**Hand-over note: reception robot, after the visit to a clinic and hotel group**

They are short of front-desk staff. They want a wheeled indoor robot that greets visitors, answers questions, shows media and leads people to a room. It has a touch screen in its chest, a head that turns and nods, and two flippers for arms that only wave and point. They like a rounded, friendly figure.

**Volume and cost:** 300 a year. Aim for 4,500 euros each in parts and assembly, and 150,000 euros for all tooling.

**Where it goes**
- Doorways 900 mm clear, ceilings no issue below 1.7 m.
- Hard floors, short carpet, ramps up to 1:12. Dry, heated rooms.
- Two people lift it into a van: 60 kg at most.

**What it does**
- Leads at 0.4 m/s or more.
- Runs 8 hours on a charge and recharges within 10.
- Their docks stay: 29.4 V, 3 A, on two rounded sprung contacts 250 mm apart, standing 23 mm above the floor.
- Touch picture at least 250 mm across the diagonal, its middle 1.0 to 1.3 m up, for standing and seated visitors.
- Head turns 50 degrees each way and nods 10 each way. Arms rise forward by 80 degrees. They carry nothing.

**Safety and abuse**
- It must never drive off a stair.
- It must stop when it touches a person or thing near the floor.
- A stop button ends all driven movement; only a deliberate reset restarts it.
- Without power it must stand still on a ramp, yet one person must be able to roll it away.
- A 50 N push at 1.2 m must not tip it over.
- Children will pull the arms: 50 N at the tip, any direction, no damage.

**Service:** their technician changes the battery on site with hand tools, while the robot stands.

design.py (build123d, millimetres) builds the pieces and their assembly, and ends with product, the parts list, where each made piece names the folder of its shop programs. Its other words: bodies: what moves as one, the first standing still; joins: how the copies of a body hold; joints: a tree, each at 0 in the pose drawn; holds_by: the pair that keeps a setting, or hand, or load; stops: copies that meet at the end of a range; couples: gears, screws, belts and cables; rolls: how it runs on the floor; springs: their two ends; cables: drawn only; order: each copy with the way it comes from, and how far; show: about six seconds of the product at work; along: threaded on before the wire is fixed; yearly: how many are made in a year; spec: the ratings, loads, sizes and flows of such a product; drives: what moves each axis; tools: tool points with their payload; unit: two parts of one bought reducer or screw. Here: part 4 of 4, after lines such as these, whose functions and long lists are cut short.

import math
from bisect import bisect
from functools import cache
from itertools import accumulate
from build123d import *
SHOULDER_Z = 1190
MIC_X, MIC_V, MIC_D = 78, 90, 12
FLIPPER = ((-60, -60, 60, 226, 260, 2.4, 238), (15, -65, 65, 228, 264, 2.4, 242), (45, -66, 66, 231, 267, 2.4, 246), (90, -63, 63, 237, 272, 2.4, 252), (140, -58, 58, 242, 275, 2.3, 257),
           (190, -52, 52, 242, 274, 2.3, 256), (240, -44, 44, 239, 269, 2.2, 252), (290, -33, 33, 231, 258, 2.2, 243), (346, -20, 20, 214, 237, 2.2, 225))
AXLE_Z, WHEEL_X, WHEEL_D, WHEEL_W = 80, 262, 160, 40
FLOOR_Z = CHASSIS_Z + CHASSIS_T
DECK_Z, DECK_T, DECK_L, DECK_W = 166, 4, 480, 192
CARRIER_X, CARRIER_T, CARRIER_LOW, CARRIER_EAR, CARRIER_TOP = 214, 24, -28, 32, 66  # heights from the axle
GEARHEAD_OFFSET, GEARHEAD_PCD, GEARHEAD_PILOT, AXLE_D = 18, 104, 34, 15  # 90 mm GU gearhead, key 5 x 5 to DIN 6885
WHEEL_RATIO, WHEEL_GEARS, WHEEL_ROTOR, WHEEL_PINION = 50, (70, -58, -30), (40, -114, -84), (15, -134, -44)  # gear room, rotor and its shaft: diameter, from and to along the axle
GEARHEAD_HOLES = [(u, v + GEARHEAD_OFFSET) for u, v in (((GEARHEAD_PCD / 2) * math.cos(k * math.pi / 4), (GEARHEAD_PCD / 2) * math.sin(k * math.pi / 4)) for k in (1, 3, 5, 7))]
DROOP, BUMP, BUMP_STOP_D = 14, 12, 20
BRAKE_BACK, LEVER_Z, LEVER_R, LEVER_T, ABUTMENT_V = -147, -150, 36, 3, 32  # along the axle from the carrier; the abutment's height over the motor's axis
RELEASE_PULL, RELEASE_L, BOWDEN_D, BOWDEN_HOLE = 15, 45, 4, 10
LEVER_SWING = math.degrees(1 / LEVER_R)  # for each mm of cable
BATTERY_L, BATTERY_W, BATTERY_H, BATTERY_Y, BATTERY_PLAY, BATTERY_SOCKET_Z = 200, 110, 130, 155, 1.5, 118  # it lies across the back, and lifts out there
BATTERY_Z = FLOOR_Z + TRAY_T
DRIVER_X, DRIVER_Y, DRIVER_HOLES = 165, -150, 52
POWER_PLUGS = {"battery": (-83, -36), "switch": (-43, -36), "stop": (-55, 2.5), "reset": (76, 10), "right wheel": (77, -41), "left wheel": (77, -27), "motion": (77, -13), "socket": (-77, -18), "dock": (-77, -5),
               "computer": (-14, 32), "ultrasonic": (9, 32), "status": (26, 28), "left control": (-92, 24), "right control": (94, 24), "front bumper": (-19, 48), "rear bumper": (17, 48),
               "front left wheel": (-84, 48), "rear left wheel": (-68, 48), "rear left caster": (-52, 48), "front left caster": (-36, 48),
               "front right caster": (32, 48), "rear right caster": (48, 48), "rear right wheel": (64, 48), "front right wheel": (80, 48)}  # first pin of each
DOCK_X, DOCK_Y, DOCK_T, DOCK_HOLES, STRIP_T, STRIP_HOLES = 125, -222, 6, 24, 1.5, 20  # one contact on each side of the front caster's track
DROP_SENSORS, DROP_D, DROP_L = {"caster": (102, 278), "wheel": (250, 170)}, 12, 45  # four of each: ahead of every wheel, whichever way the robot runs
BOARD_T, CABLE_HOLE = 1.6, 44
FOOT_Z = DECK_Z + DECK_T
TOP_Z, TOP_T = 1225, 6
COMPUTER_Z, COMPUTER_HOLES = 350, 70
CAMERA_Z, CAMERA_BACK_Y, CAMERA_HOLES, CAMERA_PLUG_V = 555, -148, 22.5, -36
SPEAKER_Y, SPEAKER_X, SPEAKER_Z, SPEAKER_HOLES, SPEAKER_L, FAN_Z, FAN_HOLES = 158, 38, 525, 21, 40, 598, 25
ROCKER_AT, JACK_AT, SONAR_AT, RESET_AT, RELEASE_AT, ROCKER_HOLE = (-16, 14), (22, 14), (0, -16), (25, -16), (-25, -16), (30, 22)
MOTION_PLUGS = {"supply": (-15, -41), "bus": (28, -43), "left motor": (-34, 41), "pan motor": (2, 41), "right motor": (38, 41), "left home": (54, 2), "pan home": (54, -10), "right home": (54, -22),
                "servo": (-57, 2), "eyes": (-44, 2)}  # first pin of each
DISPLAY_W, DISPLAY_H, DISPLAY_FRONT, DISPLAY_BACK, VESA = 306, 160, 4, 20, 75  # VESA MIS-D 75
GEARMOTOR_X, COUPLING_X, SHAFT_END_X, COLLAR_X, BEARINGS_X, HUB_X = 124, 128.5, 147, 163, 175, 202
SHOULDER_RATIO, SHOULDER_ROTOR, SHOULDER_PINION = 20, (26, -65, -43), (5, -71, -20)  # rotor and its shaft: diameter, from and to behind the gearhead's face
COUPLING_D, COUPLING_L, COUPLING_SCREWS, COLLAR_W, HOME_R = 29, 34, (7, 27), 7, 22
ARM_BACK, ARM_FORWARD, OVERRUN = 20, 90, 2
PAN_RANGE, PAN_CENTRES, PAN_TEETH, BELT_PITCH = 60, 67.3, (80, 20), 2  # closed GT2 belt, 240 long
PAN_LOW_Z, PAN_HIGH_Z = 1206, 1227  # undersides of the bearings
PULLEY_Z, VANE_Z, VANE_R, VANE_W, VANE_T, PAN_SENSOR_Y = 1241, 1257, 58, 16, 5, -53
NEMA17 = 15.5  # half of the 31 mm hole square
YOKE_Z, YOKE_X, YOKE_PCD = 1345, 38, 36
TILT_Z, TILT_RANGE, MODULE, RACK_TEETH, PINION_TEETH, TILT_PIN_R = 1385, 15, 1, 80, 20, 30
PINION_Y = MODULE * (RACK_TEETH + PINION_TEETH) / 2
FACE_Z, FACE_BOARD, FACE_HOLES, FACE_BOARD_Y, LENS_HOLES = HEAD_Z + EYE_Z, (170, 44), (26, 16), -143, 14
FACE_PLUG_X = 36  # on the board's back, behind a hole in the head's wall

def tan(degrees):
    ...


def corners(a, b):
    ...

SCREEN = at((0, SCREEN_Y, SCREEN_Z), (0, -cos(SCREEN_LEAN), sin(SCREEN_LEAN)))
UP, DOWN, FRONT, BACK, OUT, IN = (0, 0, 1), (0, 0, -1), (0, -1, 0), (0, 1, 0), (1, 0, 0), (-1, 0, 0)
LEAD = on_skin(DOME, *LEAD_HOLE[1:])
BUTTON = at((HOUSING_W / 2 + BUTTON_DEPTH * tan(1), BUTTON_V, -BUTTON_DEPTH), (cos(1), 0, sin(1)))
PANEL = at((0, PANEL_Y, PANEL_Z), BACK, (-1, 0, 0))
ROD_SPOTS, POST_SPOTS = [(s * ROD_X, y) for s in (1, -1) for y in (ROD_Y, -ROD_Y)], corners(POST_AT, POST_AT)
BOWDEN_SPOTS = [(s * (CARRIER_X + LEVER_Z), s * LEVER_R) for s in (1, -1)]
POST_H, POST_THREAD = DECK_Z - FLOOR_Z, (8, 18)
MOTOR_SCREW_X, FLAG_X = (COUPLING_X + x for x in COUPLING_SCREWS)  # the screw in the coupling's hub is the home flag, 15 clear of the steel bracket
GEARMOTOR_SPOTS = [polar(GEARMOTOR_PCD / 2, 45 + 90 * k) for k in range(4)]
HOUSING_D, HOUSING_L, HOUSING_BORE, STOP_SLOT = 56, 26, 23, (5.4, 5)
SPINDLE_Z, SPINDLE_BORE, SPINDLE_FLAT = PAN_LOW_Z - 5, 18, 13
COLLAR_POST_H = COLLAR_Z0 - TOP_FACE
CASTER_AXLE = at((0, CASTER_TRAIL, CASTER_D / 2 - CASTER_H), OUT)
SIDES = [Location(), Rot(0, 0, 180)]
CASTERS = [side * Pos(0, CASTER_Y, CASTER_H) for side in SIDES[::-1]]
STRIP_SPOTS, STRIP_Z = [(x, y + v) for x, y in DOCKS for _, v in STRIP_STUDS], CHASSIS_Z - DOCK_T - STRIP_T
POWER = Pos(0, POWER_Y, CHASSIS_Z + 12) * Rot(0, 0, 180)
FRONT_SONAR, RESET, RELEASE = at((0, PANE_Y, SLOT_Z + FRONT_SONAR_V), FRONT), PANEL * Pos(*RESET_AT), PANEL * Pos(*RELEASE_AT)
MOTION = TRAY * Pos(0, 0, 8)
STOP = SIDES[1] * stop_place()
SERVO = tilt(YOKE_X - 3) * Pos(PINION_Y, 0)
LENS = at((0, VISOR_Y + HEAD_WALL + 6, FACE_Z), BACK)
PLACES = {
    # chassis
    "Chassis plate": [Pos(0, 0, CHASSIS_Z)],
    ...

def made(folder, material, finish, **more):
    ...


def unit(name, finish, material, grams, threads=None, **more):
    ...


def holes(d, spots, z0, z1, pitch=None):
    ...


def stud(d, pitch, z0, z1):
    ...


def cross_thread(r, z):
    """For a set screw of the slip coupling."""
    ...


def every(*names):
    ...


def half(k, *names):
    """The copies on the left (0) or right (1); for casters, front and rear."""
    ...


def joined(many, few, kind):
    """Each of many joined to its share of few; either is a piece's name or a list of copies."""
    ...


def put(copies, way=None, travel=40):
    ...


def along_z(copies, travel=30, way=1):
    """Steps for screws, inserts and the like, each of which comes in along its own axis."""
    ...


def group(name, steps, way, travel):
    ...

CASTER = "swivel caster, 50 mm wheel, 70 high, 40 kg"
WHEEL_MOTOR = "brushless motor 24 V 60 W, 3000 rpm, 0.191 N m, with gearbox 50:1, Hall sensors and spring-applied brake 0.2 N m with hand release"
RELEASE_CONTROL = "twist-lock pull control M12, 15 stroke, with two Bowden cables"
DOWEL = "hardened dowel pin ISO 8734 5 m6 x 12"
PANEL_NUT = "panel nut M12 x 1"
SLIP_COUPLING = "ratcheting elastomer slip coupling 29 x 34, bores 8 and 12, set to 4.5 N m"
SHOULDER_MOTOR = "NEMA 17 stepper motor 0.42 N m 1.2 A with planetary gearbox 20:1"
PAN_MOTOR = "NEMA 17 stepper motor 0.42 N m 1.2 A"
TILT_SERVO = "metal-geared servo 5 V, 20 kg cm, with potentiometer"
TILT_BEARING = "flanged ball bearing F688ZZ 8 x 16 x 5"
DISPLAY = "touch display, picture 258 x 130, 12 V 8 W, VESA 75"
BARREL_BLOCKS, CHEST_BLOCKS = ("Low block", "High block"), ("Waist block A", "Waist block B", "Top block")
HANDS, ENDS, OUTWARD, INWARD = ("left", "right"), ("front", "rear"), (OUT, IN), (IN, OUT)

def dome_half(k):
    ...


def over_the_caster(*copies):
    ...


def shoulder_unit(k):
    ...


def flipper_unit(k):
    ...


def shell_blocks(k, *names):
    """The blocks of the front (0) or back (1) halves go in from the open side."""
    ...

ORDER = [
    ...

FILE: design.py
    *group("frame", [put("Frame foot-1"), put(every("Frame tube"), UP, 10), put("Frame flange-1", UP, 10),
                     *[put(half(k, "Low tab", "High tab", "Waist tab"), OUTWARD[k], 20) for k in (0, 1)], put(every("Frame rung"), BACK, 30), *along_z("Rivet nut", 15)], UP, 110),
    *along_z("Foot screw", 110), put(every("Grommet", "Release grommet"), UP, 20),
    put("Computer-1", FRONT, 20), *along_z("Computer screw"),
    *group("depth camera", [put("Camera bracket-1"), put("Depth camera-1", FRONT, 10), *along_z("Depth camera screw", 12)], FRONT, 20),
    *group("speakers", [put("Speaker bracket-1"), put(every("Speaker", "Fan"), FRONT, 15), *along_z("Speaker screw"), *along_z("Fan screw")], BACK, 20), *along_z("Shelf screw", 12),
    *group("waist", [put("Waist cone-1"), put("Waist gasket-1", UP, 10)], UP, 560),  # held up until the barrel closes round it
    *group("barrel front", [put("Barrel front-1"), put("Belt-1", FRONT, 40), *shell_blocks(0, *BARREL_BLOCKS), *along_z(every("Seam insert")[:4], 10),
                            *group("belly", [put("Belly bezel-1"), put("Belly window-1", BACK, 10), put("Ultrasonic sensor-1", FRONT, 30)], FRONT, 30)], FRONT, 200),
    *group("barrel back", [put("Barrel back-1"), put("Belt-2", BACK, 40), *shell_blocks(1, *BARREL_BLOCKS),
                           *group("service panel", [put("Service panel-1"), put([*every("Main switch", "Charging socket", "Reset button"), "Ultrasonic sensor-2"], BACK, 40),
                                                    put(every("Release sleeve", "Release knob"), BACK, 50), *along_z(every("Socket nut", "Reset button nut"), 15), *along_z("Release nut", 45)], BACK, 55)], BACK, 200),
    *along_z(every("Seam screw")[:4], 110),
    *group("motion board", [put("Board tray-1"), put(every("Motion board standoff"), FRONT, 10), put("Motion board-1", BACK, 10), *along_z("Motion board screw", 10)], BACK, 20), *along_z("Tray screw", 15),
    *group("shoulders and neck", [
        put("Top plate-1"), put(every("Pan stop post"), UP, 10), *along_z("Pan stop screw", 40), *shoulder_unit(0), *shoulder_unit(1),
        put(every("Home sensor"), UP, 30), *along_z("Home sensor nut", 30),
        put(["Pan motor-1", "Pan motor shaft-1"], DOWN, 30), *along_z("Pan motor screw", 15), put("Motor pulley-1", UP, 18), *along_z("Motor pulley screw", 10),
        # The spindle stands on its flange while the bearings are pressed on by their inner rings; the housing then slides over the outer rings.
        *group("spindle", [put("Pan spindle-1"), put("Pan vane-1", DOWN, 62), put("Spindle pulley-1", DOWN, 60), *along_z("Spindle pulley screw", 12), put("Bearing retainer-1", DOWN, 40),
                           put(["Pan bearing outer-2", "Pan bearing inner-2"], DOWN, 36), put("Pan spacer-1", DOWN, 30), put(["Pan bearing outer-1", "Pan bearing inner-1"], DOWN, 15),
                           put("Circlip-1", DOWN, 10), put("Pan housing-1", DOWN, 36)], UP, 40),
        *along_z("Pan housing screw", 90), {"put": ["Pan belt-1"], "in_place": "wound"}], UP, 420),  # the closed belt is looped over the spindle, with the motor slid in
    *along_z("Top plate screw", 35),
    put(half(0, "Chest tab"), UP, 10), *along_z(half(1, "Chest tab screw"), 40),
    *group("display", [put("Screen bracket-1"), put(["Display-1", "Display panel-1"], Plane(SCREEN).z_dir, 10), *along_z("Display screw", 12)], UP, 10), *along_z("Screen bracket screw", 15),
    put(every("Collar post"), UP, 10), put("Neck collar-1", UP, 85), *along_z("Collar screw", 80),
    *group("chest front", [put("Chest front-1"), *shell_blocks(0, *CHEST_BLOCKS), *along_z(every("Seam insert")[4:] + every("Chest insert"), 10)], FRONT, 230), *along_z("Chest front screw", 240),
    *[step for k in (0, 1) for step in group(f"rear chest tab {k + 1}", [put(half(1, "Chest tab")[k]), *along_z([every("Chest tab nut")[k]], 8)], UP, 10)], *along_z(half(0, "Chest tab screw"), 40),
    *group("screen housing", [put("Screen housing-1"), *along_z("Housing insert", 10), *along_z("Screen gasket", 110, -1), *along_z("Microphone", 10), *along_z("Talk button", 18),
                              *along_z("Talk button nut", 15)], Plane(SCREEN).z_dir, 110),
    *along_z("Screen housing screw", 330),
    *group("tilt unit", [
        put("Yoke-1"), *[put(half(k, "Tilt bearing outer", "Tilt bearing inner"), OUTWARD[k], 8) for k in (0, 1)], put("Tilt stop pin-1", IN, 105),
        put("Tilt buffer-1", OUT, 14), put("Tilt buffer-2", IN, 14),
        put(["Tilt servo-1", "Tilt servo output-1"], IN, 18), *along_z("Servo screw", 10), put("Tilt pinion-1", OUT, 8), *along_z("Pinion screw", 10),
        put("Pinion guard-1", OUT, 18), *along_z("Guard screw", 10),
        put("Tilt shaft-1", OUT, 95), put("Tilt spacer-1", OUT, 25), put("Tilt spacer-2", IN, 15),
        *group("left rail", [put("Left head rail-1"), put("Tilt rack-1", IN, 10), *along_z("Rack screw with thread lock", 12), *along_z(["Rail nut-1"], 8)], OUT, 20),
        *group("right rail", [put("Right head rail-1"), *along_z(["Rail nut-2"], 8)], IN, 15), put(every("Tilt clip"), DOWN, 14)], UP, 10),
    *along_z("Yoke screw with thread lock", 60),
    *group("face", [put("Head front-1"), *along_z("Head insert", 10), put("Head camera-1", BACK, 30), *along_z("Head camera screw", 10), put("Face board-1", FRONT, 15), *along_z("Face board screw", 12),
                    *group("visor", [put("Visor-1"), put(every("Left eye lens", "Right eye lens"), FRONT, 20)], FRONT, 25)], FRONT, 140),
    *along_z("Rail screw", 170), put("Head back-1", BACK, 170), *along_z("Head screw", 35),
    # The chest closes once the head's cables are plugged into the motion board.
    *group("chest back", [put("Chest back-1"), *shell_blocks(1, *CHEST_BLOCKS), *along_z("Stop button", 45), *along_z("Stop button nut", 45)], BACK, 200),
    *along_z(every("Seam screw")[4:] + every("Chest back screw"), 80),
    # The flippers go on after the chest is closed, and come off the same way with the chest shut.
    *flipper_unit(0), *flipper_unit(1),
    # The base stays open until the harness and the battery are plugged in. For service a hex key reaches the dome's screws under the rim while the robot stands.
    over_the_caster("Battery tray-1"), over_the_caster("Battery-1"),
    *[step for k in (0, 1) for step in ({"group": f"{ENDS[k]} strap", "steps": [put(half(k, "Battery strap")), put(half(k, "Battery pad"), DOWN, 135)]}, over_the_caster(f"@{ENDS[k]} strap"))],
    over_the_caster(*every("Strap screw")), *dome_half(0), *dome_half(1), *along_z("Dome screw", 15),
]


# ---------------------------------------------------------------- the harness
BEND_RATIO = 3.6  # radius of a bend, in cable diameters
DECK_RUN_Z, SOCKET_Z = DECK_Z - 5, BATTERY_Z + BATTERY_SOCKET_Z  # over the wheel motors at full bump
PORTS_Y, PORTS_LOW, PORTS_HIGH, RISER_Y = -48, COMPUTER_Z - 58, COMPUTER_Z + 58, -10
TERMINAL_Y, TERMINAL_Z = DRIVER_Y + 39, FLOOR_Z + 12


def laid_along(body, spots, radius):
    """Points and directions of a run that is tied to one body, with its corners rounded."""
    spots = [Vector(p) for p in spots]
    ways = [(b - a).normalized() for a, b in zip(spots, spots[1:])]
    marks = [(spots[0], ways[0])]
    for corner, before, after in zip(spots[1:], ways, ways[1:]):
        back = radius * tan(before.get_angle(after) / 2)
        marks += [(corner - before * back, before), (corner + after * back, after)]
    return [[body, [round(v, 3) for v in p], [round(v, 4) for v in way]] for p, way in [*marks, (spots[-1], ways[-1])]]


def cable(d, colour, *spots, then=()):
    """A cable along the frame; then: (body, spots) of the runs that follow, each after a free loop."""
    return {"d": d, "finish": f"{colour} plastic", "through": [mark for body, run in (("chassis", spots), *then) for mark in laid_along(body, run, BEND_RATIO * d)]}


def plugged(board, pin, middle, rise):
    """From a plug on a board straight out."""
    return [(board * Pos(pin[0] + middle, pin[1], BOARD_T + z)).position for z in (1, rise)]


def from_power(name, middle, z):
    return plugged(POWER, POWER_PLUGS[name], middle, z - POWER.position.Z - BOARD_T)


def from_motion(name, middle, y):
    return plugged(MOTION, MOTION_PLUGS[name], middle, y - MOTION.position.Y - BOARD_T)


def up_the_frame(name, middle, level, x, y, z):
    """From the power board, across at a level of its own, and through the grommet."""
    return [*from_power(name, middle, level), (x, y, level), (x, y, z)]


def from_computer(x, z):
    """From the computer's top ports up between the frame's tubes."""
    return [(x, PORTS_Y, PORTS_HIGH), (x, PORTS_Y, PORTS_HIGH + 33), (x, RISER_Y, PORTS_HIGH + 33), (x, RISER_Y, z)]


def under_computer(x):
    return [(x, PORTS_Y, PORTS_LOW - 37), (x, PORTS_Y, PORTS_LOW)]


def into(place, depth, run):
    """Straight into the back of a part, which lies so deep behind its place."""
    return [(place * Pos(0, 0, -depth - z)).position for z in (run, 0)]


def into_driver(x, z, run=16):
    return [(x, TERMINAL_Y + run, z), (x, TERMINAL_Y + run, TERMINAL_Z), (x, TERMINAL_Y, TERMINAL_Z)]


def under_deck(x):
    """From the back of the base to the front."""
    return [(x, DECK_W / 2, DECK_RUN_Z), (x, -DECK_W / 2 - 20, DECK_RUN_Z)]


def drop_cable(end, k, guards, z, *between):
    sensor = PLACES["Drop sensor"][4 * (guards == "wheel") + ((0, 1) if end == "rear" else (3, 2))[k]]
    return cable(3, "grey", *[(sensor * Pos(0, 0, DROP_L + run)).position for run in (1, 20)], *between, *from_power(f"{end} {HANDS[k]} {guards}", 2, z)[::-1])


def bowden(k, *between):
    """From the release knob to a brake's lever. The sheath slides in its grommet as the axle moves, and bows over the deck."""
    (x, y), start, z = BOWDEN_SPOTS[k], RELEASE * Pos(-OUTWARD[k][0] * (BOWDEN_D / 2 + 0.1), 0), AXLE_Z + GEARHEAD_OFFSET
    runs = (("release knob", into(start, RELEASE_L - 4, 2)[::-1]), ("chassis", [*into(start, RELEASE_L, 45)[::-1], *between]),
            ("axle", [(x, y, FOOT_Z + 35), (x, y, z + ABUTMENT_V)]), (f"{HANDS[k]} brake lever", [(x, y, z + 7), (x, y, z + 5)]))
    return {"d": BOWDEN_D, "finish": "black plastic", "through": [mark for body, run in runs for mark in laid_along(body, run, 10 * BOWDEN_D)]}


def through_neck(x, y):
    return [(x, y, SPINDLE_Z - 50), (x, y, SPINDLE_Z - 20)]


SUPPLY_CABLES = [
    cable(7, "red", *from_power("battery", 2.5, DECK_RUN_Z), (148, -90, DECK_RUN_Z), (148, DECK_W / 2, DECK_RUN_Z), (148, BATTERY_Y, SOCKET_Z), (BATTERY_L / 2 - 8, BATTERY_Y, SOCKET_Z)),
    cable(6, "red", *up_the_frame("switch", 2.5, 118, -1, 9, 330), *into(PANEL * Pos(*ROCKER_AT), 29, 74)),
    cable(4, "black", *up_the_frame("socket", -2, 130, -13, 3, 330), *into(PANEL * Pos(*JACK_AT), 13, 90)),
    cable(4, "yellow", *up_the_frame("stop", -1.25, 136, -7, -4, 360), (-8, 0, 420), (-8, 0, 900), (-8, 8, 960), (-8, 8, 1125), (-20, 85, 1135), *into(STOP, 40, 28)),
    cable(4, "blue", *up_the_frame("reset", 1.25, 112, -9, 11, 310), *into(RESET, 14, 70)),
    cable(5, "black", *up_the_frame("computer", -3.75, 142, 6, -6, 225), *under_computer(20)),
    cable(4, "grey", *up_the_frame("status", 6, 148, 12.5, -9, 205), *under_computer(34)),
    cable(5, "red", *up_the_frame("motion", 2, 125, 12, 4, 470), (12, 0.5, 560), (12, 0.5, 870), (13, 65, 920), *from_motion("supply", 2, 65)[::-1]),
    *[cable(5, "red", *from_power(f"{HANDS[k]} wheel", 2, 82), *into_driver(s * 134, 82, 20)) for k, s in enumerate((1, -1))],
    cable(2.5, "red", *from_power("dock", -4, 66), *[(DOCK_X, DOCK_Y + STRIP_HOLES, z) for z in (66, STRIP_Z + 12)]),
    cable(2.5, "black", *from_power("dock", 0, 70), (40, -147, 70), *[(-DOCK_X, DOCK_Y + STRIP_HOLES, z) for z in (70, STRIP_Z + 12)]),
]
GUARD_CABLES = [
    *[run for k, s in enumerate((1, -1)) for run in (
        drop_cable("front", k, "caster", 90), drop_cable("front", k, "wheel", 90),
        drop_cable("rear", k, "caster", 128, (s * 160, 230, 78), *under_deck(s * 160)), drop_cable("rear", k, "wheel", 112, *under_deck(s * 170)))],
    cable(3, "black", *into(LEAD, 0, 45)[::-1], (150, -235, 105), (60, -235, 105), *from_power("front bumper", 1, 105)[::-1]),
    cable(3, "black", *into(SIDES[1] * LEAD, 0, 45)[::-1], *under_deck(-154), *from_power("rear bumper", 1, 144)[::-1]),
    cable(3, "grey", *up_the_frame("ultrasonic", 3, 156, -12, -10, 200), *[(0, -85, z) for z in (235, FRONT_SONAR.position.Z)], into(FRONT_SONAR, 16, 0)[1]),
]
DRIVE_CABLES = [run for k, s in enumerate((1, -1)) for run in (
    cable(6, "black", *into_driver(s * 195, 68, 24)[::-1], then=[("axle", [(s * 139, -70, 110), (s * 115, -70, 110), (s * 115, -41.3, 110)])]),
    cable(3, "red", *into_driver(s * 180, 58, 28)[::-1], then=[("axle", [(s * 130, -58, 102), (s * 80, -58, 102), (s * 80, -23.7, 102)])]),
    cable(3.5, "yellow", *from_power(f"{HANDS[k]} control", 5 * s, 76), *into_driver(s * 146, 76, 14)),
    cable(3, "blue", *under_computer(s * 4)[::-1], (s * 3, -13, 225), (s * 3, -13, 152), (s * 45, -55, 152), (s * 125, -55, 134), *into_driver(s * 160, 134, 13)),
    cable(4.5, "black", *from_motion(f"{HANDS[k]} motor", 3.75, 62), *[(s * (GEARMOTOR_X - 68), y, z) for y, z in ((62, 1120), (62, SHOULDER_Z), (21.2, SHOULDER_Z))]),
    cable(3, "grey", (s * FLAG_X, 0, SHOULDER_Z + HOME_R + 45), (s * FLAG_X, 0, 1272), (s * 140, 54, 1272), (s * 140, 54, 1160), (s * 100, 97, 1080), *from_motion(f"{HANDS[k]} home", 2, 97)[::-1]))]
RELEASE_CABLES = [bowden(0, (60, 65, 330)), bowden(1, (-64, 55, 300), (-64, 25, 265))]
HEAD_CABLES = [
    cable(4.5, "black", *from_motion("pan motor", 3.75, PAN_CENTRES), (-MOTION_PLUGS["pan motor"][0] - 3.75, PAN_CENTRES, TOP_Z - 40)),
    cable(3, "grey", (0, PAN_SENSOR_Y, VANE_Z - 46), (0, PAN_SENSOR_Y, 1150), (-85, -35, 1130), (-85, 70, 1060), *from_motion("pan home", 2, 70)[::-1]),
    cable(3.4, "grey", *from_motion("servo", 2.5, 82), (20, 82, 1115), *through_neck(3, 3),
          then=[("neck", [(3, 3, YOKE_Z), (3, 3, YOKE_Z + 15), (12, 22, TILT_Z), (12, PINION_Y - 10, TILT_Z)])]),
    cable(3.4, "white", *from_motion("eyes", 2.5, 74), (8, 74, 1115), *through_neck(-3, 3),
          then=[("neck", [(-3, 3, YOKE_Z - 20), (-3, 3, YOKE_Z + 8), (-12, -10, YOKE_Z + 24), (-14, -14, YOKE_Z + 50)]),
                ("head", [(-12, -50, TILT_Z + 32), (-12, -70, TILT_Z + 32), (FACE_PLUG_X, -100, FACE_Z), (FACE_PLUG_X, FACE_BOARD_Y + 1, FACE_Z)])]),
    cable(3.5, "black", *from_computer(-2, 1100), *through_neck(0, -4),
          then=[("neck", [(0, -4, YOKE_Z - 20), (0, -4, YOKE_Z + 12), (6, -14, YOKE_Z + 35), (6, -14, YOKE_Z + 75)]),
                ("head", [(3, -70, FACE_Z + 16), (0, -90, FACE_Z), (LENS * Pos(0, 0, BOARD_T)).position])]),
]
SIGNAL_CABLES = [
    cable(3, "blue", *from_computer(-16, 860), (-31, 60, 920), *from_motion("bus", 3, 60)[::-1]),
    cable(4.5, "black", *from_computer(-9, 1040), *into(SCREEN * Pos(-98, -15), DISPLAY_BACK, 70)),
    cable(4, "black", *from_computer(4, CAMERA_Z + CAMERA_PLUG_V), (0, -100, CAMERA_Z + CAMERA_PLUG_V), (0, CAMERA_BACK_Y, CAMERA_Z + CAMERA_PLUG_V)),
    cable(3, "grey", *from_computer(10, 1030), *into(SCREEN * BUTTON, 14, 35)),
    cable(3, "black", *from_computer(20, FAN_Z - 18), (20, 60, FAN_Z - 18), (27, 110, FAN_Z - 18), (27, SPEAKER_Y - 15, FAN_Z - 18)),
    cable(3, "grey", *into(PANEL * Pos(*SONAR_AT), 16, 55)[::-1], (-22, 20, PORTS_LOW - 37), *under_computer(-22)),
    *[cable(1.8, colour, *from_computer(s * 26 + u, SPEAKER_Z), (s * 26 + u, 50, SPEAKER_Z), *[(s * SPEAKER_X + u, y, SPEAKER_Z) for y in (90, SPEAKER_Y - SPEAKER_L)])
      for s in (1, -1) for u, colour in ((1, "red"), (-1, "black"))],
    *[cable(3.2, "grey", *from_computer(x, 1070), (s * (MIC_X + 2), -140, 1190), *into(SCREEN * Pos(s * (MIC_X + 2), MIC_V - 3.5), 7, 33)) for s, x in ((1, 15), (-1, -21))],
]

product = {
    "name": "Reception service robot with chest screen",
    "yearly": 300,
    # Medium thread lock also goes on the screws of rods, posts, gearheads, tie bars, casters, straps, dock contacts, sensor brackets, shoulder motors, collars, couplings, pulleys, pan stops and pinion,
    # and on none that touches ABS; the arm screws have a nylon patch instead.
    "pieces": {
        "Chassis plate": made("chassis_plate", "mild steel S235", "black paint"),
        "Guide rod": unit("hardened and ground shaft 12 f8 x 134, with spanner flats, both ends tapped M6", "steel", "steel", 110, holes(6, [(0, 0)], 0, 14) + holes(6, [(0, 0)], POST_H, POST_H - 14)),
        "Rod screw": {"bought": "ISO7380 M6x16"},
        "Buffer": unit("rubber buffer ring 12.5 x 24 x 6", "black rubber", "rubber", 2.3),
        "Suspension spring": made("suspension_spring", "spring steel", "blackened steel"),
        "Deck post": made("deck_post", "aluminium 6061-T6", "aluminium"),
        "Post screw": {"bought": "ISO7380 M8x20"},
        "Deck": made("deck", "aluminium 5052-H32", "aluminium"),
        "Bump stop": unit("rubber buffer 20 x 8", "black rubber", "rubber", 3),
        "Caster bracket": made("caster_bracket", "mild steel S235", "zinc steel"),
        "Caster bracket screw": {"bought": "ISO7380 M4x8"},
        "Caster plate": unit(CASTER, "zinc steel", "steel", 60),
        "Caster fork": unit(CASTER, "zinc steel", "steel", 75),
        "Caster wheel": unit(CASTER, "#4a4f52 rubber", "TPU", 45),
        "Caster screw": {"bought": "ISO7380 M4x8"},
        "Wheel carrier": made("wheel_carrier", "aluminium 6061-T6", "aluminium"),
        "Guide bush": unit("sintered bronze bush 12 x 16 x 20, ISO 2795", "bronze", "sintered bronze", 12),
        "Wheel motor": unit(WHEEL_MOTOR, "#2b2f36 paint", "aluminium", 2070, holes(6, GEARHEAD_HOLES, 0, -16)),
        "Wheel motor rotor": unit(WHEEL_MOTOR, "steel", "steel", 380),
        "Wheel motor shaft": unit(WHEEL_MOTOR, "steel", "steel", 150, holes(5, [(0, 0)], 38, 24)),
        "Wheel brake": unit(WHEEL_MOTOR, "blackened steel", "steel", 250),
        "Brake lever": unit(WHEEL_MOTOR, "zinc steel", "steel", 25),
        "Tie bar": made("tie_bar", "aluminium 6061-T6", "aluminium"),
        "Tie bar screw": {"bought": "ISO4762 M5x30"},
        "Gearhead screw": {"bought": "ISO4762 M6x25"},
        "Wheel key": unit("parallel key DIN 6885 B 5 x 5 x 25", "steel", "steel", 5),
        "Wheel hub": made("wheel_hub", "aluminium 6061-T6", "aluminium"),
        "Tyre": made("tyre", "rubber NR", "#3c4043 rubber"),
        "Wheel washer": unit("large washer 5.3 x 25 x 2", "zinc steel", "steel", 7),
        "Wheel screw with thread lock": {"bought": "ISO4762 M5x12"},
        "Battery tray": made("battery_tray", "aluminium 5052-H32", "aluminium"),
        "Battery": unit("lithium battery pack 24 V 25 Ah, 35 cells 21700, with protection board and thermistor", "#1f66c1 plastic", "PVC", 4200),
        "Battery strap": made("battery_strap", "mild steel S235", "zinc steel"),
        "Battery pad": made("battery_pad", "foam", "black foam"),
        "Strap screw": {"bought": "ISO7380 M4x8"},
        "Wheel driver": unit("brushless motor driver 24 V 8 A with RS485 and bus time-out, enable inputs for forward, reverse and full speed, and a monitored brake output", "black paint", "aluminium", 230),
        "Driver screw with thread lock": {"bought": "ISO7380 M4x8"},
        "Power board standoff": {"bought": "STANDOFF M3x12"},
        "Power board": made("power_board", "FR4", "green"),
        "Power board screw": {"bought": "ISO4762 M3x6"},
        "Dock carrier": made("dock_carrier", "acetal (POM)", "black plastic"),
        "Charging strip": made("charging_strip", "brass C260", "nickel"),
        "Strip stud": {"bought": "STUD M3x12"},
        "Strip nut": {"bought": "ISO4032 M3"},
        "Dock screw": {"bought": "ISO7380 M4x6"},
        "Sensor bracket": made("sensor_bracket", "mild steel S235", "zinc steel"),
        "Sensor bracket screw": {"bought": "ISO7380 M4x6"},

        "Drop sensor": unit("infrared drop sensor M12, 12 V, PNP, range set from 20 to 100", "nickel", "brass", 25, stud(DROP_D, 1, 0, DROP_L - 4)),
        "Drop sensor nut": {"bought": "ISO4035 M12x1"},
        "Base dome": made("base_dome", "ABS", "#f1efec paint"),
        "Dome block": made("dome_block", "ABS", "white plastic"),
        "Dome insert": {"bought": "INSERT M4x8"},
        "Dome screw": {"bought": "ISO7380 M4x12"},
        "Bumper": unit("pressure-sensitive safety edge 27 x 5, 1030 long, 24 V, with 8k2 end resistor and lead", "#676b6e rubber", "rubber EPDM", 160),
        "Frame foot": made("frame_foot", "mild steel S235", "black paint"),
        "Frame tube": made("frame_tube", "mild steel S235", "black paint"),
        "Frame flange": made("frame_flange", "mild steel S235", "black paint"),
        "Low tab": made("low_tab", "mild steel S235", "black paint"),
        "High tab": made("high_tab", "mild steel S235", "black paint"),
        "Waist tab": made("waist_tab", "mild steel S235", "black paint"),
        "Frame rung": made("frame_rung", "mild steel S235", "black paint"),
        "Rivet nut": unit("flush rivet nut M4, 6 x 10", "zinc steel", "steel", 1, holes(4, [(0, 0)], -4, -10)),
        "Foot screw": {"bought": "ISO4762 M8x25"},
        "Grommet": unit("rubber grommet 38 x 44 x 9", "black rubber", "rubber", 7),
        "Release grommet": unit("rubber grommet 6 x 10 x 9", "black rubber", "rubber", 1),
        "Computer": unit("industrial computer 12 V 15 W, four cores, with RS485, inputs and outputs, amplifier and wireless link", "#33373c paint", "aluminium", 750),
        "Computer screw": {"bought": "ISO7380 M4x12"},
        "Camera bracket": made("camera_bracket", "mild steel S235", "zinc steel"),
        "Depth camera": unit("stereo depth camera USB 5 V, 0.2 to 6 m", "black paint", "aluminium", 75, holes(3, [(0, CAMERA_HOLES), (0, -CAMERA_HOLES)], 0, 5)),
        "Depth camera screw": {"bought": "ISO4762 M3x6"},
        "Speaker bracket": made("speaker_bracket", "mild steel S235", "zinc steel"),
        "Speaker": unit("speaker 52 mm in a sealed cup, 4 ohm 5 W", "black plastic", "ABS", 100),
        "Speaker screw": {"bought": "ISO4762 M3x6"},
        "Fan": unit("fan 60 x 15, 12 V 1.2 W", "black plastic", "PBT-GF30", 35),
        "Fan screw": {"bought": "ISO4762 M3x20"},
        "Shelf screw": {"bought": "ISO7380 M4x12"},
        "Board tray": made("board_tray", "aluminium 5052-H32", "aluminium"),
        "Tray screw": {"bought": "ISO7380 M4x12"},
        "Motion board standoff": {"bought": "STANDOFF M3x8"},
        "Motion board": made("motion_board", "FR4", "green"),
        "Motion board screw": {"bought": "ISO4762 M3x6"},
        "Barrel front": made("barrel_front", "ABS", "#f1efec paint"),
        "Barrel back": made("barrel_back", "ABS", "#f1efec paint"),
        "Low block": made("low_block", "ABS", "white plastic"),
        "High block": made("high_block", "ABS", "white plastic"),
        "Waist block A": made("waist_block_a", "ABS", "white plastic"),
        "Waist block B": made("waist_block_b", "ABS", "white plastic"),
        "Top block": made("top_block", "ABS", "white plastic"),
        "Seam insert": {"bought": "INSERT M4x8"},
        "Seam screw": {"bought": "ISO4762 M4x20"},
        "Belly bezel": made("belly_bezel", "PA12", "#566166 paint"),
        "Belly window": made("belly_window", "acrylic", "#10161a plastic"),
        "Service panel": made("service_panel", "PA12", "#566166 paint"),
        "Main switch": unit("snap-in rocker switch 24 V 20 A", "black plastic", "PA6", 14),
        "Charging socket": {"bought": "JACK 5.5x2.1"},
        "Socket nut": {"bought": "ISO4035 M8x1"},
        "Reset button": unit("push button 12 mm, 24 V 3 A", "#1f66c1 plastic", "PA6", 4, stud(12, 1, 0, -14)),
        "Reset button nut": unit(PANEL_NUT, "nickel", "brass", 1, holes(12, [(0, 0)], 0, 2, 1)),
        "Release sleeve": unit(RELEASE_CONTROL, "nickel", "brass", 20, stud(12, 1, 0, -14)),
        "Release knob": unit(RELEASE_CONTROL, "#e0b020 plastic", "steel", 15),
        "Release nut": unit(PANEL_NUT, "nickel", "brass", 1, holes(12, [(0, 0)], 0, 2, 1)),
        "Ultrasonic sensor": unit("ultrasonic sensor 18 mm, 12 V, 1.5 m, with range output and PNP switch output", "black plastic", "ABS", 14),
        "Waist cone": made("waist_cone", "ABS", "#f1efec paint"),
        "Belt": made("belt", "ABS", "#6f7275 paint"),
        "Waist gasket": made("waist_gasket", "foam", "#676b6e foam"),
        "Top plate": made("top_plate", "aluminium 6061-T6", "aluminium"),
        "Top plate screw": {"bought": "ISO4762 M5x12"},
        "Chest tab": made("chest_tab", "mild steel S235", "zinc steel"),
        "Chest tab screw": {"bought": "ISO7380 M4x8"},
        "Chest tab nut": {"bought": "CLINCH M4"},
        "Chest front": made("chest_front", "ABS", "#f1efec paint"),
        "Chest insert": {"bought": "INSERT M4x8"},
        "Chest front screw": {"bought": "ISO7380 M4x8"},
        "Chest back": made("chest_back", "ABS", "#f1efec paint"),
        "Chest back screw": {"bought": "ISO4762 M4x16"},
        "Stop button": unit("emergency stop button 22 mm, latching, normally closed, 24 V 3 A", "#c0281e plastic", "PA6", 45, stud(22, 1.5, 0, -14)),
        "Stop button nut": unit("lock nut M22 x 1.5", "black plastic", "PA6", 2, holes(22, [(0, 0)], 0, 4, 1.5)),
        "Screen bracket": made("screen_bracket", "mild steel S235", "zinc steel"),
        "Screen bracket screw": {"bought": "ISO7380 M4x8"},
        "Display": unit(DISPLAY, "#2f3b43 plastic", "steel", 720, holes(4, corners(VESA / 2, VESA / 2), 0, 8)),
        "Display panel": unit(DISPLAY, "#9fc6d2 plastic", "glass", 85),
        "Display screw": {"bought": "ISO7380 M4x8"},
        "Screen housing": made("screen_housing", "ABS", "#f1efec plastic"),
        "Screen gasket": made("screen_gasket", "foam", "black foam"),
        "Housing insert": {"bought": "INSERT M4x8"},
        "Screen housing screw": {"bought": "ISO7380 M4x8"},
        "Microphone": unit("microphone capsule in a sleeve, 12 mm", "#8b9096 plastic", "aluminium", 2),
        "Talk button": unit("push button 12 mm, 5 V", "#8b9096 plastic", "PA6", 4, stud(12, 1, 0, -14)),
        "Talk button nut": unit(PANEL_NUT, "nickel", "brass", 1, holes(12, [(0, 0)], 0, 2, 1)),
        "Bearing bracket": made("bearing_bracket", "mild steel S235", "zinc steel"),
        "Motor bracket": made("motor_bracket", "mild steel S235", "zinc steel"),
        "Motor bracket nut": {"bought": "CLINCH M4"},
        "Bearing bracket screw": {"bought": "ISO7380 M4x10"},
        "Motor bracket screw": {"bought": "ISO7380 M4x12"},
        "Shoulder housing": made("shoulder_housing", "aluminium 6061-T6", "aluminium"),
        "Shoulder bearing outer": {"bought": "BEARING 6001"},
        "Shoulder bearing inner": {"bought": "BEARING 6001"},
        "Shoulder spacer": made("shoulder_spacer", "aluminium 6061-T6", "aluminium"),
        "Shoulder housing screw": {"bought": "ISO4762 M3x10"},
        "Arm well": made("arm_well", "ABS", "#5d5f5e plastic"),
        "Well insert": {"bought": "INSERT M4x8"},
        "Well screw": {"bought": "ISO7380 M4x10"},
        "Felt ring": made("felt_ring", "felt", "#33363a felt"),
        "Shoulder shaft": made("shoulder_shaft", "free-cutting steel 11SMnPb30", "blackened steel"),
        "Shoulder stop pin": unit(DOWEL, "steel", "steel", 1.8),
        "Drive pin": unit(DOWEL, "steel", "steel", 1.8),
        "Shaft collar": made("shaft_collar", "free-cutting steel 11SMnPb30", "blackened steel"),
        "Shaft collar screw": {"bought": "ISO4026 M4x6"},
        "Flag screw with thread lock": {"bought": "ISO4762 M4x12"},
        "Shoulder motor": unit(SHOULDER_MOTOR, "#2b2f36 paint", "steel", 425, holes(3, GEARMOTOR_SPOTS, 0, -8)),
        "Shoulder motor rotor": unit(SHOULDER_MOTOR, "steel", "steel", 95),
        "Shoulder motor shaft": unit(SHOULDER_MOTOR, "steel", "steel", 20),
        "Shoulder motor screw": {"bought": "ISO7380 M3x8"},
        "Slip coupling": unit(SLIP_COUPLING, "#b3382c paint", "aluminium", 27, cross_thread(4, COUPLING_SCREWS[0])),
        "Slip coupling hub": unit(SLIP_COUPLING, "aluminium", "aluminium", 23, cross_thread(6, COUPLING_SCREWS[1])),
        "Coupling screw": {"bought": "ISO4026 M4x8"},
        "Home sensor": unit("inductive home switch M8, 24 V, NPN", "nickel", "brass", 15, stud(8, 1, 0, 41)),
        "Home sensor nut": {"bought": "ISO4035 M8x1"},
        "Flipper inner": made("flipper_inner", "ABS", "#a9aaa8 plastic"),
        "Flipper outer": made("flipper_outer", "ABS", "#f1efec plastic"),
        "Arm hub": made("arm_hub", "aluminium 6061-T6", "aluminium"),
        "Arm screw": {"bought": "ISO4026 M6x12"},
        "Flipper screw": {"bought": "TAPPING 2.9x9.5"},
        "Pan housing": made("pan_housing", "aluminium 6061-T6", "aluminium"),
        "Pan bearing outer": {"bought": "BEARING 6805"},
        "Pan bearing inner": {"bought": "BEARING 6805"},
        "Pan spacer": made("pan_spacer", "aluminium 6061-T6", "aluminium"),
        "Bearing retainer": made("bearing_retainer", "mild steel S235", "zinc steel"),
        "Pan housing screw": {"bought": "ISO4762 M3x10"},
        "Pan spindle": made("pan_spindle", "aluminium 6061-T6", "aluminium"),
        "Circlip": unit("circlip DIN 471 25 x 1.2", "blackened steel", "spring steel", 2, flexible=True),
        "Pan vane": made("pan_vane", "mild steel S235", "zinc steel"),
        "Spindle pulley": unit("GT2 pulley, 80 teeth, bore 28", "aluminium", "aluminium", 55, [dict(male=False, d=4, pitch=0.7, to=[0, -22, 12.5], **{"from": [0, -14, 12.5]})]),
        "Spindle pulley screw": {"bought": "ISO4026 M4x8"},
        "Pan stop post": made("pan_stop_post", "aluminium 6061-T6", "aluminium"),
        "Pan stop screw": {"bought": "ISO7380 M6x35"},
        "Pan motor": unit(PAN_MOTOR, "#2b2f36 paint", "steel", 270, holes(3, corners(NEMA17, NEMA17), 0, -5)),
        "Pan motor shaft": unit(PAN_MOTOR, "steel", "steel", 6.5),
        "Pan motor screw": {"bought": "ISO4762 M3x10"},
        "Motor pulley": unit("GT2 pulley, 20 teeth, bore 5", "aluminium", "aluminium", 6, [dict(male=False, d=3, pitch=0.5, to=[0, 8, -2.5], **{"from": [0, 2.5, -2.5]})]),
        "Motor pulley screw": {"bought": "ISO4026 M3x6"},
        "Pan belt": unit("toothed belt GT2, 2 mm pitch, 240 x 6", "black rubber", "rubber", 2),
        "Collar post": unit("hexagon spacer M4 x 35, male and female", "brass", "brass", 11, stud(4, 0.7, 0, -6) + holes(4, [(0, 0)], COLLAR_POST_H, COLLAR_POST_H - 10)),
        "Neck collar": made("neck_collar", "ABS", "#7a7d80 plastic"),
        "Collar screw": {"bought": "ISO7380 M4x8"},
        "Yoke": made("yoke", "aluminium 5052-H32", "aluminium"),
        "Yoke screw with thread lock": {"bought": "ISO7380 M4x10"},
        "Tilt bearing outer": unit(TILT_BEARING, "steel", "steel", 3),
        "Tilt bearing inner": unit(TILT_BEARING, "steel", "steel", 1.5),
        "Tilt stop pin": unit("hardened and ground shaft 6 h6 x 110", "steel", "steel", 24),
        "Tilt buffer": unit("rubber buffer sleeve 5.8 x 10 x 10", "black rubber", "rubber", 0.6),
        "Tilt servo": unit(TILT_SERVO, "#b3382c paint", "aluminium", 56),
        "Tilt servo output": unit(TILT_SERVO, "steel", "steel", 4, holes(3, [(0, 0)], 12.5, 5)),
        "Servo screw": {"bought": "ISO4762 M3x6"},
        "Tilt pinion": unit("servo pinion, module 1, 20 teeth, 25T spline", "brass", "brass", 18),
        "Pinion screw": {"bought": "ISO7380 M3x8"},
        "Pinion guard": made("pinion_guard", "PA12", "white plastic"),
        "Guard screw": {"bought": "ISO4762 M3x6"},
        "Tilt shaft": made("tilt_shaft", "stainless steel 303", "stainless steel"),
        "Tilt spacer": made("tilt_spacer", "aluminium 6061-T6", "aluminium"),
        "Tilt clip": {"bought": "DIN6799 7"},
        "Tilt rack": made("tilt_rack", "aluminium 6061-T6", "aluminium"),
        "Rack screw with thread lock": {"bought": "ISO7380 M4x10"},
        "Left head rail": made("left_head_rail", "aluminium 5052-H32", "aluminium"),
        "Right head rail": made("right_head_rail", "aluminium 5052-H32", "aluminium"),
        "Rail nut": {"bought": "CLINCH M4"},
        "Head front": made("head_front", "ABS", "#f1efec plastic"),
        "Head insert": {"bought": "INSERT M4x8"},
        "Rail screw": {"bought": "ISO7380 M4x8"},
        "Head camera": unit("USB camera module 1280 x 720, 5 V", "#1d4a2c plastic", "FR4", 14),
        "Head camera screw": {"bought": "TAPPING 2.2x6.5"},
        "Face board": made("face_board", "FR4", "black"),
        "Face board screw": {"bought": "TAPPING 2.9x9.5"},
        "Visor": made("visor", "acrylic", "#2c3946 plastic"),
        "Left eye lens": made("left_eye_lens", "acrylic", "#4f83d6 plastic"),
        "Right eye lens": made("right_eye_lens", "acrylic", "#4f83d6 plastic"),
        "Head back": made("head_back", "ABS", "#f1efec plastic"),
        "Head screw": {"bought": "ISO7380 M4x8"},
    },
    "bodies": {
        "chassis": ["Chassis plate-1"],
        "axle": every("Wheel carrier", "Tie bar", "Tie bar screw", "Guide bush", "Wheel motor", "Wheel brake", "Gearhead screw"),
        **{f"{HANDS[k]} brake lever": half(k, "Brake lever") for k in (0, 1)},
        "release knob": every("Release knob"),
        **{f"{HANDS[k]} wheel": half(k, "Wheel motor shaft", "Wheel key", "Wheel hub", "Tyre", "Wheel washer", "Wheel screw with thread lock") for k in (0, 1)},
        **{f"{ENDS[k]} caster fork": half(k, "Caster fork") for k in (0, 1)},
        **{f"{ENDS[k]} caster wheel": half(k, "Caster wheel") for k in (0, 1)},
        **{f"{HANDS[k]} arm": half(k, "Shoulder shaft", "Shoulder bearing inner", "Shoulder stop pin", "Drive pin", "Shaft collar", "Shaft collar screw", "Flag screw with thread lock", "Shoulder motor shaft",
                                   "Slip coupling", "Slip coupling hub", "Coupling screw", "Flipper inner", "Flipper outer", "Arm hub", "Arm screw", "Flipper screw") for k in (0, 1)},
        "neck": every("Pan spindle", "Pan bearing inner", "Circlip", "Pan vane", "Spindle pulley", "Spindle pulley screw", "Yoke", "Yoke screw with thread lock", "Tilt bearing outer", "Tilt stop pin", "Tilt buffer",
                      "Tilt servo", "Servo screw", "Pinion guard", "Guard screw"),
        **{f"{HANDS[k]} wheel rotor": half(k, "Wheel motor rotor") for k in (0, 1)},
        **{f"{HANDS[k]} shoulder rotor": half(k, "Shoulder motor rotor") for k in (0, 1)},
        "pan rotor": every("Pan motor shaft", "Motor pulley", "Motor pulley screw"),
        "tilt pinion": every("Tilt servo output", "Tilt pinion", "Pinion screw"),
        "head": every("Head front", "Tilt shaft", "Tilt bearing inner", "Tilt spacer", "Tilt clip", "Tilt rack", "Rack screw with thread lock", "Left head rail", "Right head rail", "Rail nut", "Head insert", "Rail screw",
                      "Head camera", "Head camera screw", "Face board", "Face board screw", "Visor", "Left eye lens", "Right eye lens", "Head back", "Head screw"),
    },
    "joins": [
        *joined("Guide bush", "Wheel carrier", "press"), *joined("Tyre", "Wheel hub", "glue"), *joined("Buffer", "Chassis plate", "glue"), *joined("Bump stop", "Deck", "glue"),
        *joined("Strip stud", "Charging strip", "press"),
        *joined("Battery pad", "Battery strap", "glue"), *joined("Power board standoff", "Chassis plate", "press"), *joined("Motion board standoff", "Board tray", "press"),
        # the frame is MIG welded in a jig
        *joined("Frame tube", "Frame foot", "weld"), *joined("Frame tube", "Frame flange", "weld"), *[j for tab in ("Low tab", "High tab", "Waist tab") for j in joined(tab, "Frame tube", "weld")],
        *[[rung, tube, "weld"] for rung in every("Frame rung") for tube in every("Frame tube")], *joined("Rivet nut", "Frame tube", "crimp"),
        *joined("Dome block", "Base dome", "glue"), *joined("Dome insert", "Dome block", "press"), *joined("Bumper", "Base dome", "glue"),
        *[j for names, shell in ((BARREL_BLOCKS, "Barrel"), (CHEST_BLOCKS, "Chest")) for name in names for j in joined(name, every(f"{shell} front", f"{shell} back"), "glue")],
        *joined("Seam insert", half(0, *BARREL_BLOCKS, *CHEST_BLOCKS[:2]), "press"), *joined("Chest insert", half(0, "Top block"), "press"),
        *joined("Belly bezel", "Barrel front", "glue"), *joined("Belly window", "Belly bezel", "glue"), *joined("Service panel", "Barrel back", "glue"),
        *joined("Main switch", "Service panel", "snap"), *joined("Ultrasonic sensor", every("Belly window", "Service panel"), "glue"),
        *joined("Belt", every("Barrel front", "Barrel back"), "glue"), *joined("Waist gasket", "Waist cone", "glue"),
        *joined("Chest tab nut", half(1, "Chest tab"), "press"), *joined("Housing insert", "Screen housing", "press"), *joined(every("Screen gasket", "Microphone"), "Screen housing", "glue"),
        *joined("Motor bracket nut", "Motor bracket", "press"), *joined("Shoulder bearing outer", "Shoulder housing", "press"),
        *joined("Shoulder bearing inner", "Shoulder shaft", "press"), *joined("Shoulder stop pin", "Shoulder shaft", "press"), *joined("Well insert", "Arm well", "press"), *joined("Felt ring", "Arm well", "glue"),
        *joined("Drive pin", "Shoulder shaft", "press"), *joined("Arm hub", "Flipper inner", "glue"),
        *joined("Flipper outer", "Flipper inner", "glue"),  # solvent-welded all round the seam, so that both skins bend as one closed section
        *joined("Pan bearing outer", "Pan housing", "press"), *joined("Pan bearing inner", "Pan spindle", "press"),
        *joined("Tilt bearing outer", "Yoke", "press"), *joined("Tilt stop pin", "Yoke", "glue"), *joined("Tilt buffer", "Tilt stop pin", "press"), *joined("Tilt bearing inner", "Tilt shaft", "press"),
        *joined("Rail nut", every("Left head rail", "Right head rail"), "press"), *joined("Head insert", "Head front", "press"), *joined("Visor", "Head front", "glue"),
        *joined(every("Left eye lens", "Right eye lens"), "Visor", "glue"),
    ],
    "joints": [
        {"name": "suspension", "type": "slide", "on": "chassis", "moves": "axle", "at": [0, 0, AXLE_Z], "axis": UP, "range": [-DROOP, BUMP]},  # the wheels drop only where the floor falls away
        *[{"name": f"{HANDS[k]} wheel", "type": "hinge", "on": "axle", "moves": f"{HANDS[k]} wheel", "at": [OUTWARD[k][0] * WHEEL_X, 0, AXLE_Z], "axis": OUT} for k in (0, 1)],
        {"name": "brake release", "type": "slide", "on": "chassis", "moves": "release knob", "at": list(RELEASE.position), "axis": BACK, "range": [0, RELEASE_PULL], "holds_by": every("Release knob", "Release sleeve")},
        *[{"name": f"{HANDS[k]} brake lever", "type": "hinge", "on": "axle", "moves": f"{HANDS[k]} brake lever", "at": [BOWDEN_SPOTS[k][0], 0, AXLE_Z + GEARHEAD_OFFSET], "axis": OUTWARD[k],
           "range": [0, round(LEVER_SWING * RELEASE_PULL)]} for k in (0, 1)],
        *[{"name": f"{ENDS[k]} caster swivel", "type": "hinge", "on": "chassis", "moves": f"{ENDS[k]} caster fork", "at": list((CASTERS[k] * Pos(0, 0, -10)).position), "axis": UP} for k in (0, 1)],
        *[{"name": f"{ENDS[k]} caster wheel", "type": "hinge", "on": f"{ENDS[k]} caster fork", "moves": f"{ENDS[k]} caster wheel", "at": list((CASTERS[k] * CASTER_AXLE).position), "axis": OUT} for k in (0, 1)],
        *[{"name": f"{HANDS[k]} shoulder", "type": "hinge", "on": "chassis", "moves": f"{HANDS[k]} arm", "at": [OUTWARD[k][0] * (BEARINGS_X + HOUSING_BORE / 2), 0, SHOULDER_Z], "axis": IN,
           "range": [-ARM_BACK, ARM_FORWARD]} for k in (0, 1)],
        *[{"name": f"{HANDS[k]} wheel rotor", "type": "hinge", "on": "axle", "moves": f"{HANDS[k]} wheel rotor",
           "at": [OUTWARD[k][0] * (CARRIER_X + WHEEL_ROTOR[2]), 0, AXLE_Z + GEARHEAD_OFFSET], "axis": OUT} for k in (0, 1)],
        *[{"name": f"{HANDS[k]} shoulder rotor", "type": "hinge", "on": "chassis", "moves": f"{HANDS[k]} shoulder rotor",
           "at": [OUTWARD[k][0] * (GEARMOTOR_X + SHOULDER_ROTOR[2]), 0, SHOULDER_Z], "axis": IN} for k in (0, 1)],
        {"name": "head pan", "type": "hinge", "on": "chassis", "moves": "neck", "at": [0, 0, PAN_HIGH_Z], "axis": UP, "range": [-PAN_RANGE, PAN_RANGE]},
        {"name": "pan rotor", "type": "hinge", "on": "chassis", "moves": "pan rotor", "at": [0, PAN_CENTRES, TOP_Z], "axis": UP},
        {"name": "head tilt", "type": "hinge", "on": "neck", "moves": "head", "at": [0, 0, TILT_Z], "axis": OUT, "range": [-TILT_RANGE, TILT_RANGE]},
        {"name": "tilt pinion", "type": "hinge", "on": "neck", "moves": "tilt pinion", "at": list(SERVO.position), "axis": OUT},
    ],
    # Shoulders, pan and tilt have hard stops too, OVERRUN beyond the ranges that the controller uses.
    "stops": [{"joint": "suspension", "at": -DROOP, "between": ["Wheel carrier-1", "Buffer-1"]}, {"joint": "suspension", "at": BUMP, "between": ["Wheel carrier-1", "Bump stop-1"]},
              *[{"joint": "brake release", "at": end, "between": every("Release knob", "Release sleeve")} for end in (0, RELEASE_PULL)]],
    "springs": [{"copy": copy, "from": ["axle", [x, y, AXLE_Z + CARRIER_EAR]], "to": ["chassis", [x, y, DECK_Z]]} for copy, (x, y) in zip(every("Suspension spring"), ROD_SPOTS)],
    "couples": [
        *[{"follows": f"{HANDS[k]} brake lever", "drive": "brake release", "ratio": LEVER_SWING, "between": [f"Brake lever-{k + 1}", "Release knob-1"], "cable": True} for k in (0, 1)],
        *[{"follows": f"{HANDS[k]} wheel rotor", "drive": f"{HANDS[k]} wheel", "ratio": WHEEL_RATIO, "between": half(k, "Wheel motor rotor", "Wheel motor shaft"), "unit": True} for k in (0, 1)],
        *[{"follows": f"{HANDS[k]} shoulder rotor", "drive": f"{HANDS[k]} shoulder", "ratio": SHOULDER_RATIO, "between": half(k, "Shoulder motor rotor", "Shoulder motor shaft"), "unit": True} for k in (0, 1)],
        {"follows": "pan rotor", "drive": "head pan", "between": ["Motor pulley-1", "Spindle pulley-1"], "belt": "Pan belt-1"},
        {"follows": "tilt pinion", "drive": "head tilt", "ratio": -RACK_TEETH / PINION_TEETH, "between": ["Tilt pinion-1", "Tilt rack-1"]},
    ],
    "rolls": {"along": FRONT, "wheels": [*[[f"{HANDS[k]} wheel", f"Tyre-{k + 1}"] for k in (0, 1)], *[[f"{ENDS[k]} caster wheel", f"Caster wheel-{k + 1}"] for k in (0, 1)]]},
    # Wheels: 0.191 N m x 50 x 0.68; brakes 0.2 N m x 50. Shoulders: 0.42 N m x 20 x 0.7, cut to 4.5 by the slip coupling. Pan: 0.42 N m x 4.
    # Tilt: 1.96 N m at 2 A x 4, cut to 3.5 by the motion board's limit of 1 A: 49 N at most between head and chest, 64 N at the sides of the head's opening. At 0.5 A, 18 N, the controller stops and backs the head off.
    "drives": [
        *[{"joint": f"{HANDS[k]} wheel", "by": half(k, "Wheel motor", "Wheel motor rotor"), "rated": 6.5, "peak": 13, "speed": 360, "brake": True} for k in (0, 1)],
        *[{"joint": f"{HANDS[k]} shoulder", "by": half(k, "Shoulder motor", "Shoulder motor rotor"), "rated": 4, "peak": 4.5, "speed": 60} for k in (0, 1)],
        {"joint": "head pan", "by": ["Pan motor-1", "Pan motor shaft-1"], "rated": 1, "peak": 1.5, "speed": 60},
        {"joint": "head tilt", "by": ["Tilt servo-1", "Tilt servo output-1"], "rated": 3, "peak": 3.5, "speed": 40},
    ],
    "tools": [{"on": f"Flipper outer-{k + 1}", "at": [OUTWARD[k][0] * (FLIPPER[-1][6] + 4), 0, SHOULDER_Z - FLIPPER[-1][0] + 3], "payload_kg": 0} for k in (0, 1)],  # the flippers only point and wave
    # Rails. Battery 24 V 25 Ah, fuse 15 A, main switch: +24V. Two 30 A stop relays in series: VMOT, 9.3 A rated, 17 A for a second.
    #   The stop button, behind a 2 A fuse, feeds both relay coils, both wheel brakes and the reset button. Reset charges VMOT through 10 ohm; only then do the relays close and hold themselves.
    #   A charger in the socket holds them off. The status cable shows the computer the stop button, the link between the relays, VMOT and the dock, so it finds a welded contact.
    #   A watchdog opens the relays a fifth of a second after the last heartbeat on the status cable, and at once if 12 V or GUARD fails.
    #   Power board, 12 V 3 A: the computer, which feeds display, fan, speakers, microphones, talk button, rear ultrasonic sensor and both cameras.
    #   GUARD, 12 V behind a resettable fuse of 0.5 A: drop sensors, bumpers, front ultrasonic sensor, their comparators and the watchdog.
    #   Motion board, fuse 3 A, 5 V 3 A: controller, servo, eyes.
    # Wheel motors, 3.8 A rated and 7.5 A peak, with their Hall sensors: one 8 A driver each, on VMOT and RS485. A driver stops when the bus is silent for 0.1 s.
    #   Wheel brakes, 0.17 A: fed by the control cable, and switched by the driver only while the robot drives. Stop button, main switch, fuse or a flat battery lets their springs apply them.
    #   The control cables carry three enable lines, each high to run, so that a broken lead, a short to ground or a lost rail stops the robot.
    #   FORWARD is high only while the four front drop sensors see the floor and the front bumper shows its 8k2 end resistor; REVERSE likewise for the rear ones.
    #   FAST is high only while the front ultrasonic sensor finds nothing within 0.6 m. Without it, and always in reverse, the drivers creep at 0.1 m/s: a bumper is met with 0.3 J, and the stop takes 4 mm.
    #   Each driver also creeps for 200 mm after every reset and after its wheel changes direction, until the casters have swung round; the computer holds the other wheel to the same.
    # Shoulder and pan motors, 1.2 A, and their home switches, fuse 0.25 A: A4988 drivers and inputs on the motion board, on VMOT and RS485.
    # Tilt servo, behind a current-limited switch and over a shunt on the motion board, eyes and head camera: through the hollow spindle.
    # Charging, 29.4 V 3 A: socket or dock strips, each through a diode to the fuse. Computer and display sleep meanwhile. The front caster passes between the dock's two contacts.
    "cables": SUPPLY_CABLES + GUARD_CABLES + DRIVE_CABLES + RELEASE_CABLES + HEAD_CABLES + SIGNAL_CABLES,
    "order": ORDER,
    "show": [
        {"move": {"roll": 400}, "seconds": 1.2},
        {"move": {"head tilt": 15, "left shoulder": 30, "right shoulder": 30}, "seconds": 0.7},
        {"move": {"head tilt": -12, "left shoulder": 0, "right shoulder": 90}, "seconds": 1},
        {"light": True, "seconds": 0.3},
        {"move": {"head pan": -45, "head tilt": 0, "right shoulder": 55}, "seconds": 0.8},
        {"move": {"head pan": 50, "left shoulder": 80, "right shoulder": -15}, "seconds": 1.6},
        {"move": {"roll": 800, "head pan": 0, "left shoulder": 0, "right shoulder": 0}, "seconds": 1.4},
    ],
    "spec": {"size": [667, 667, 1525], "grams": 50000, "volts": 24, "watts": 55, "run_hours": 8},
}
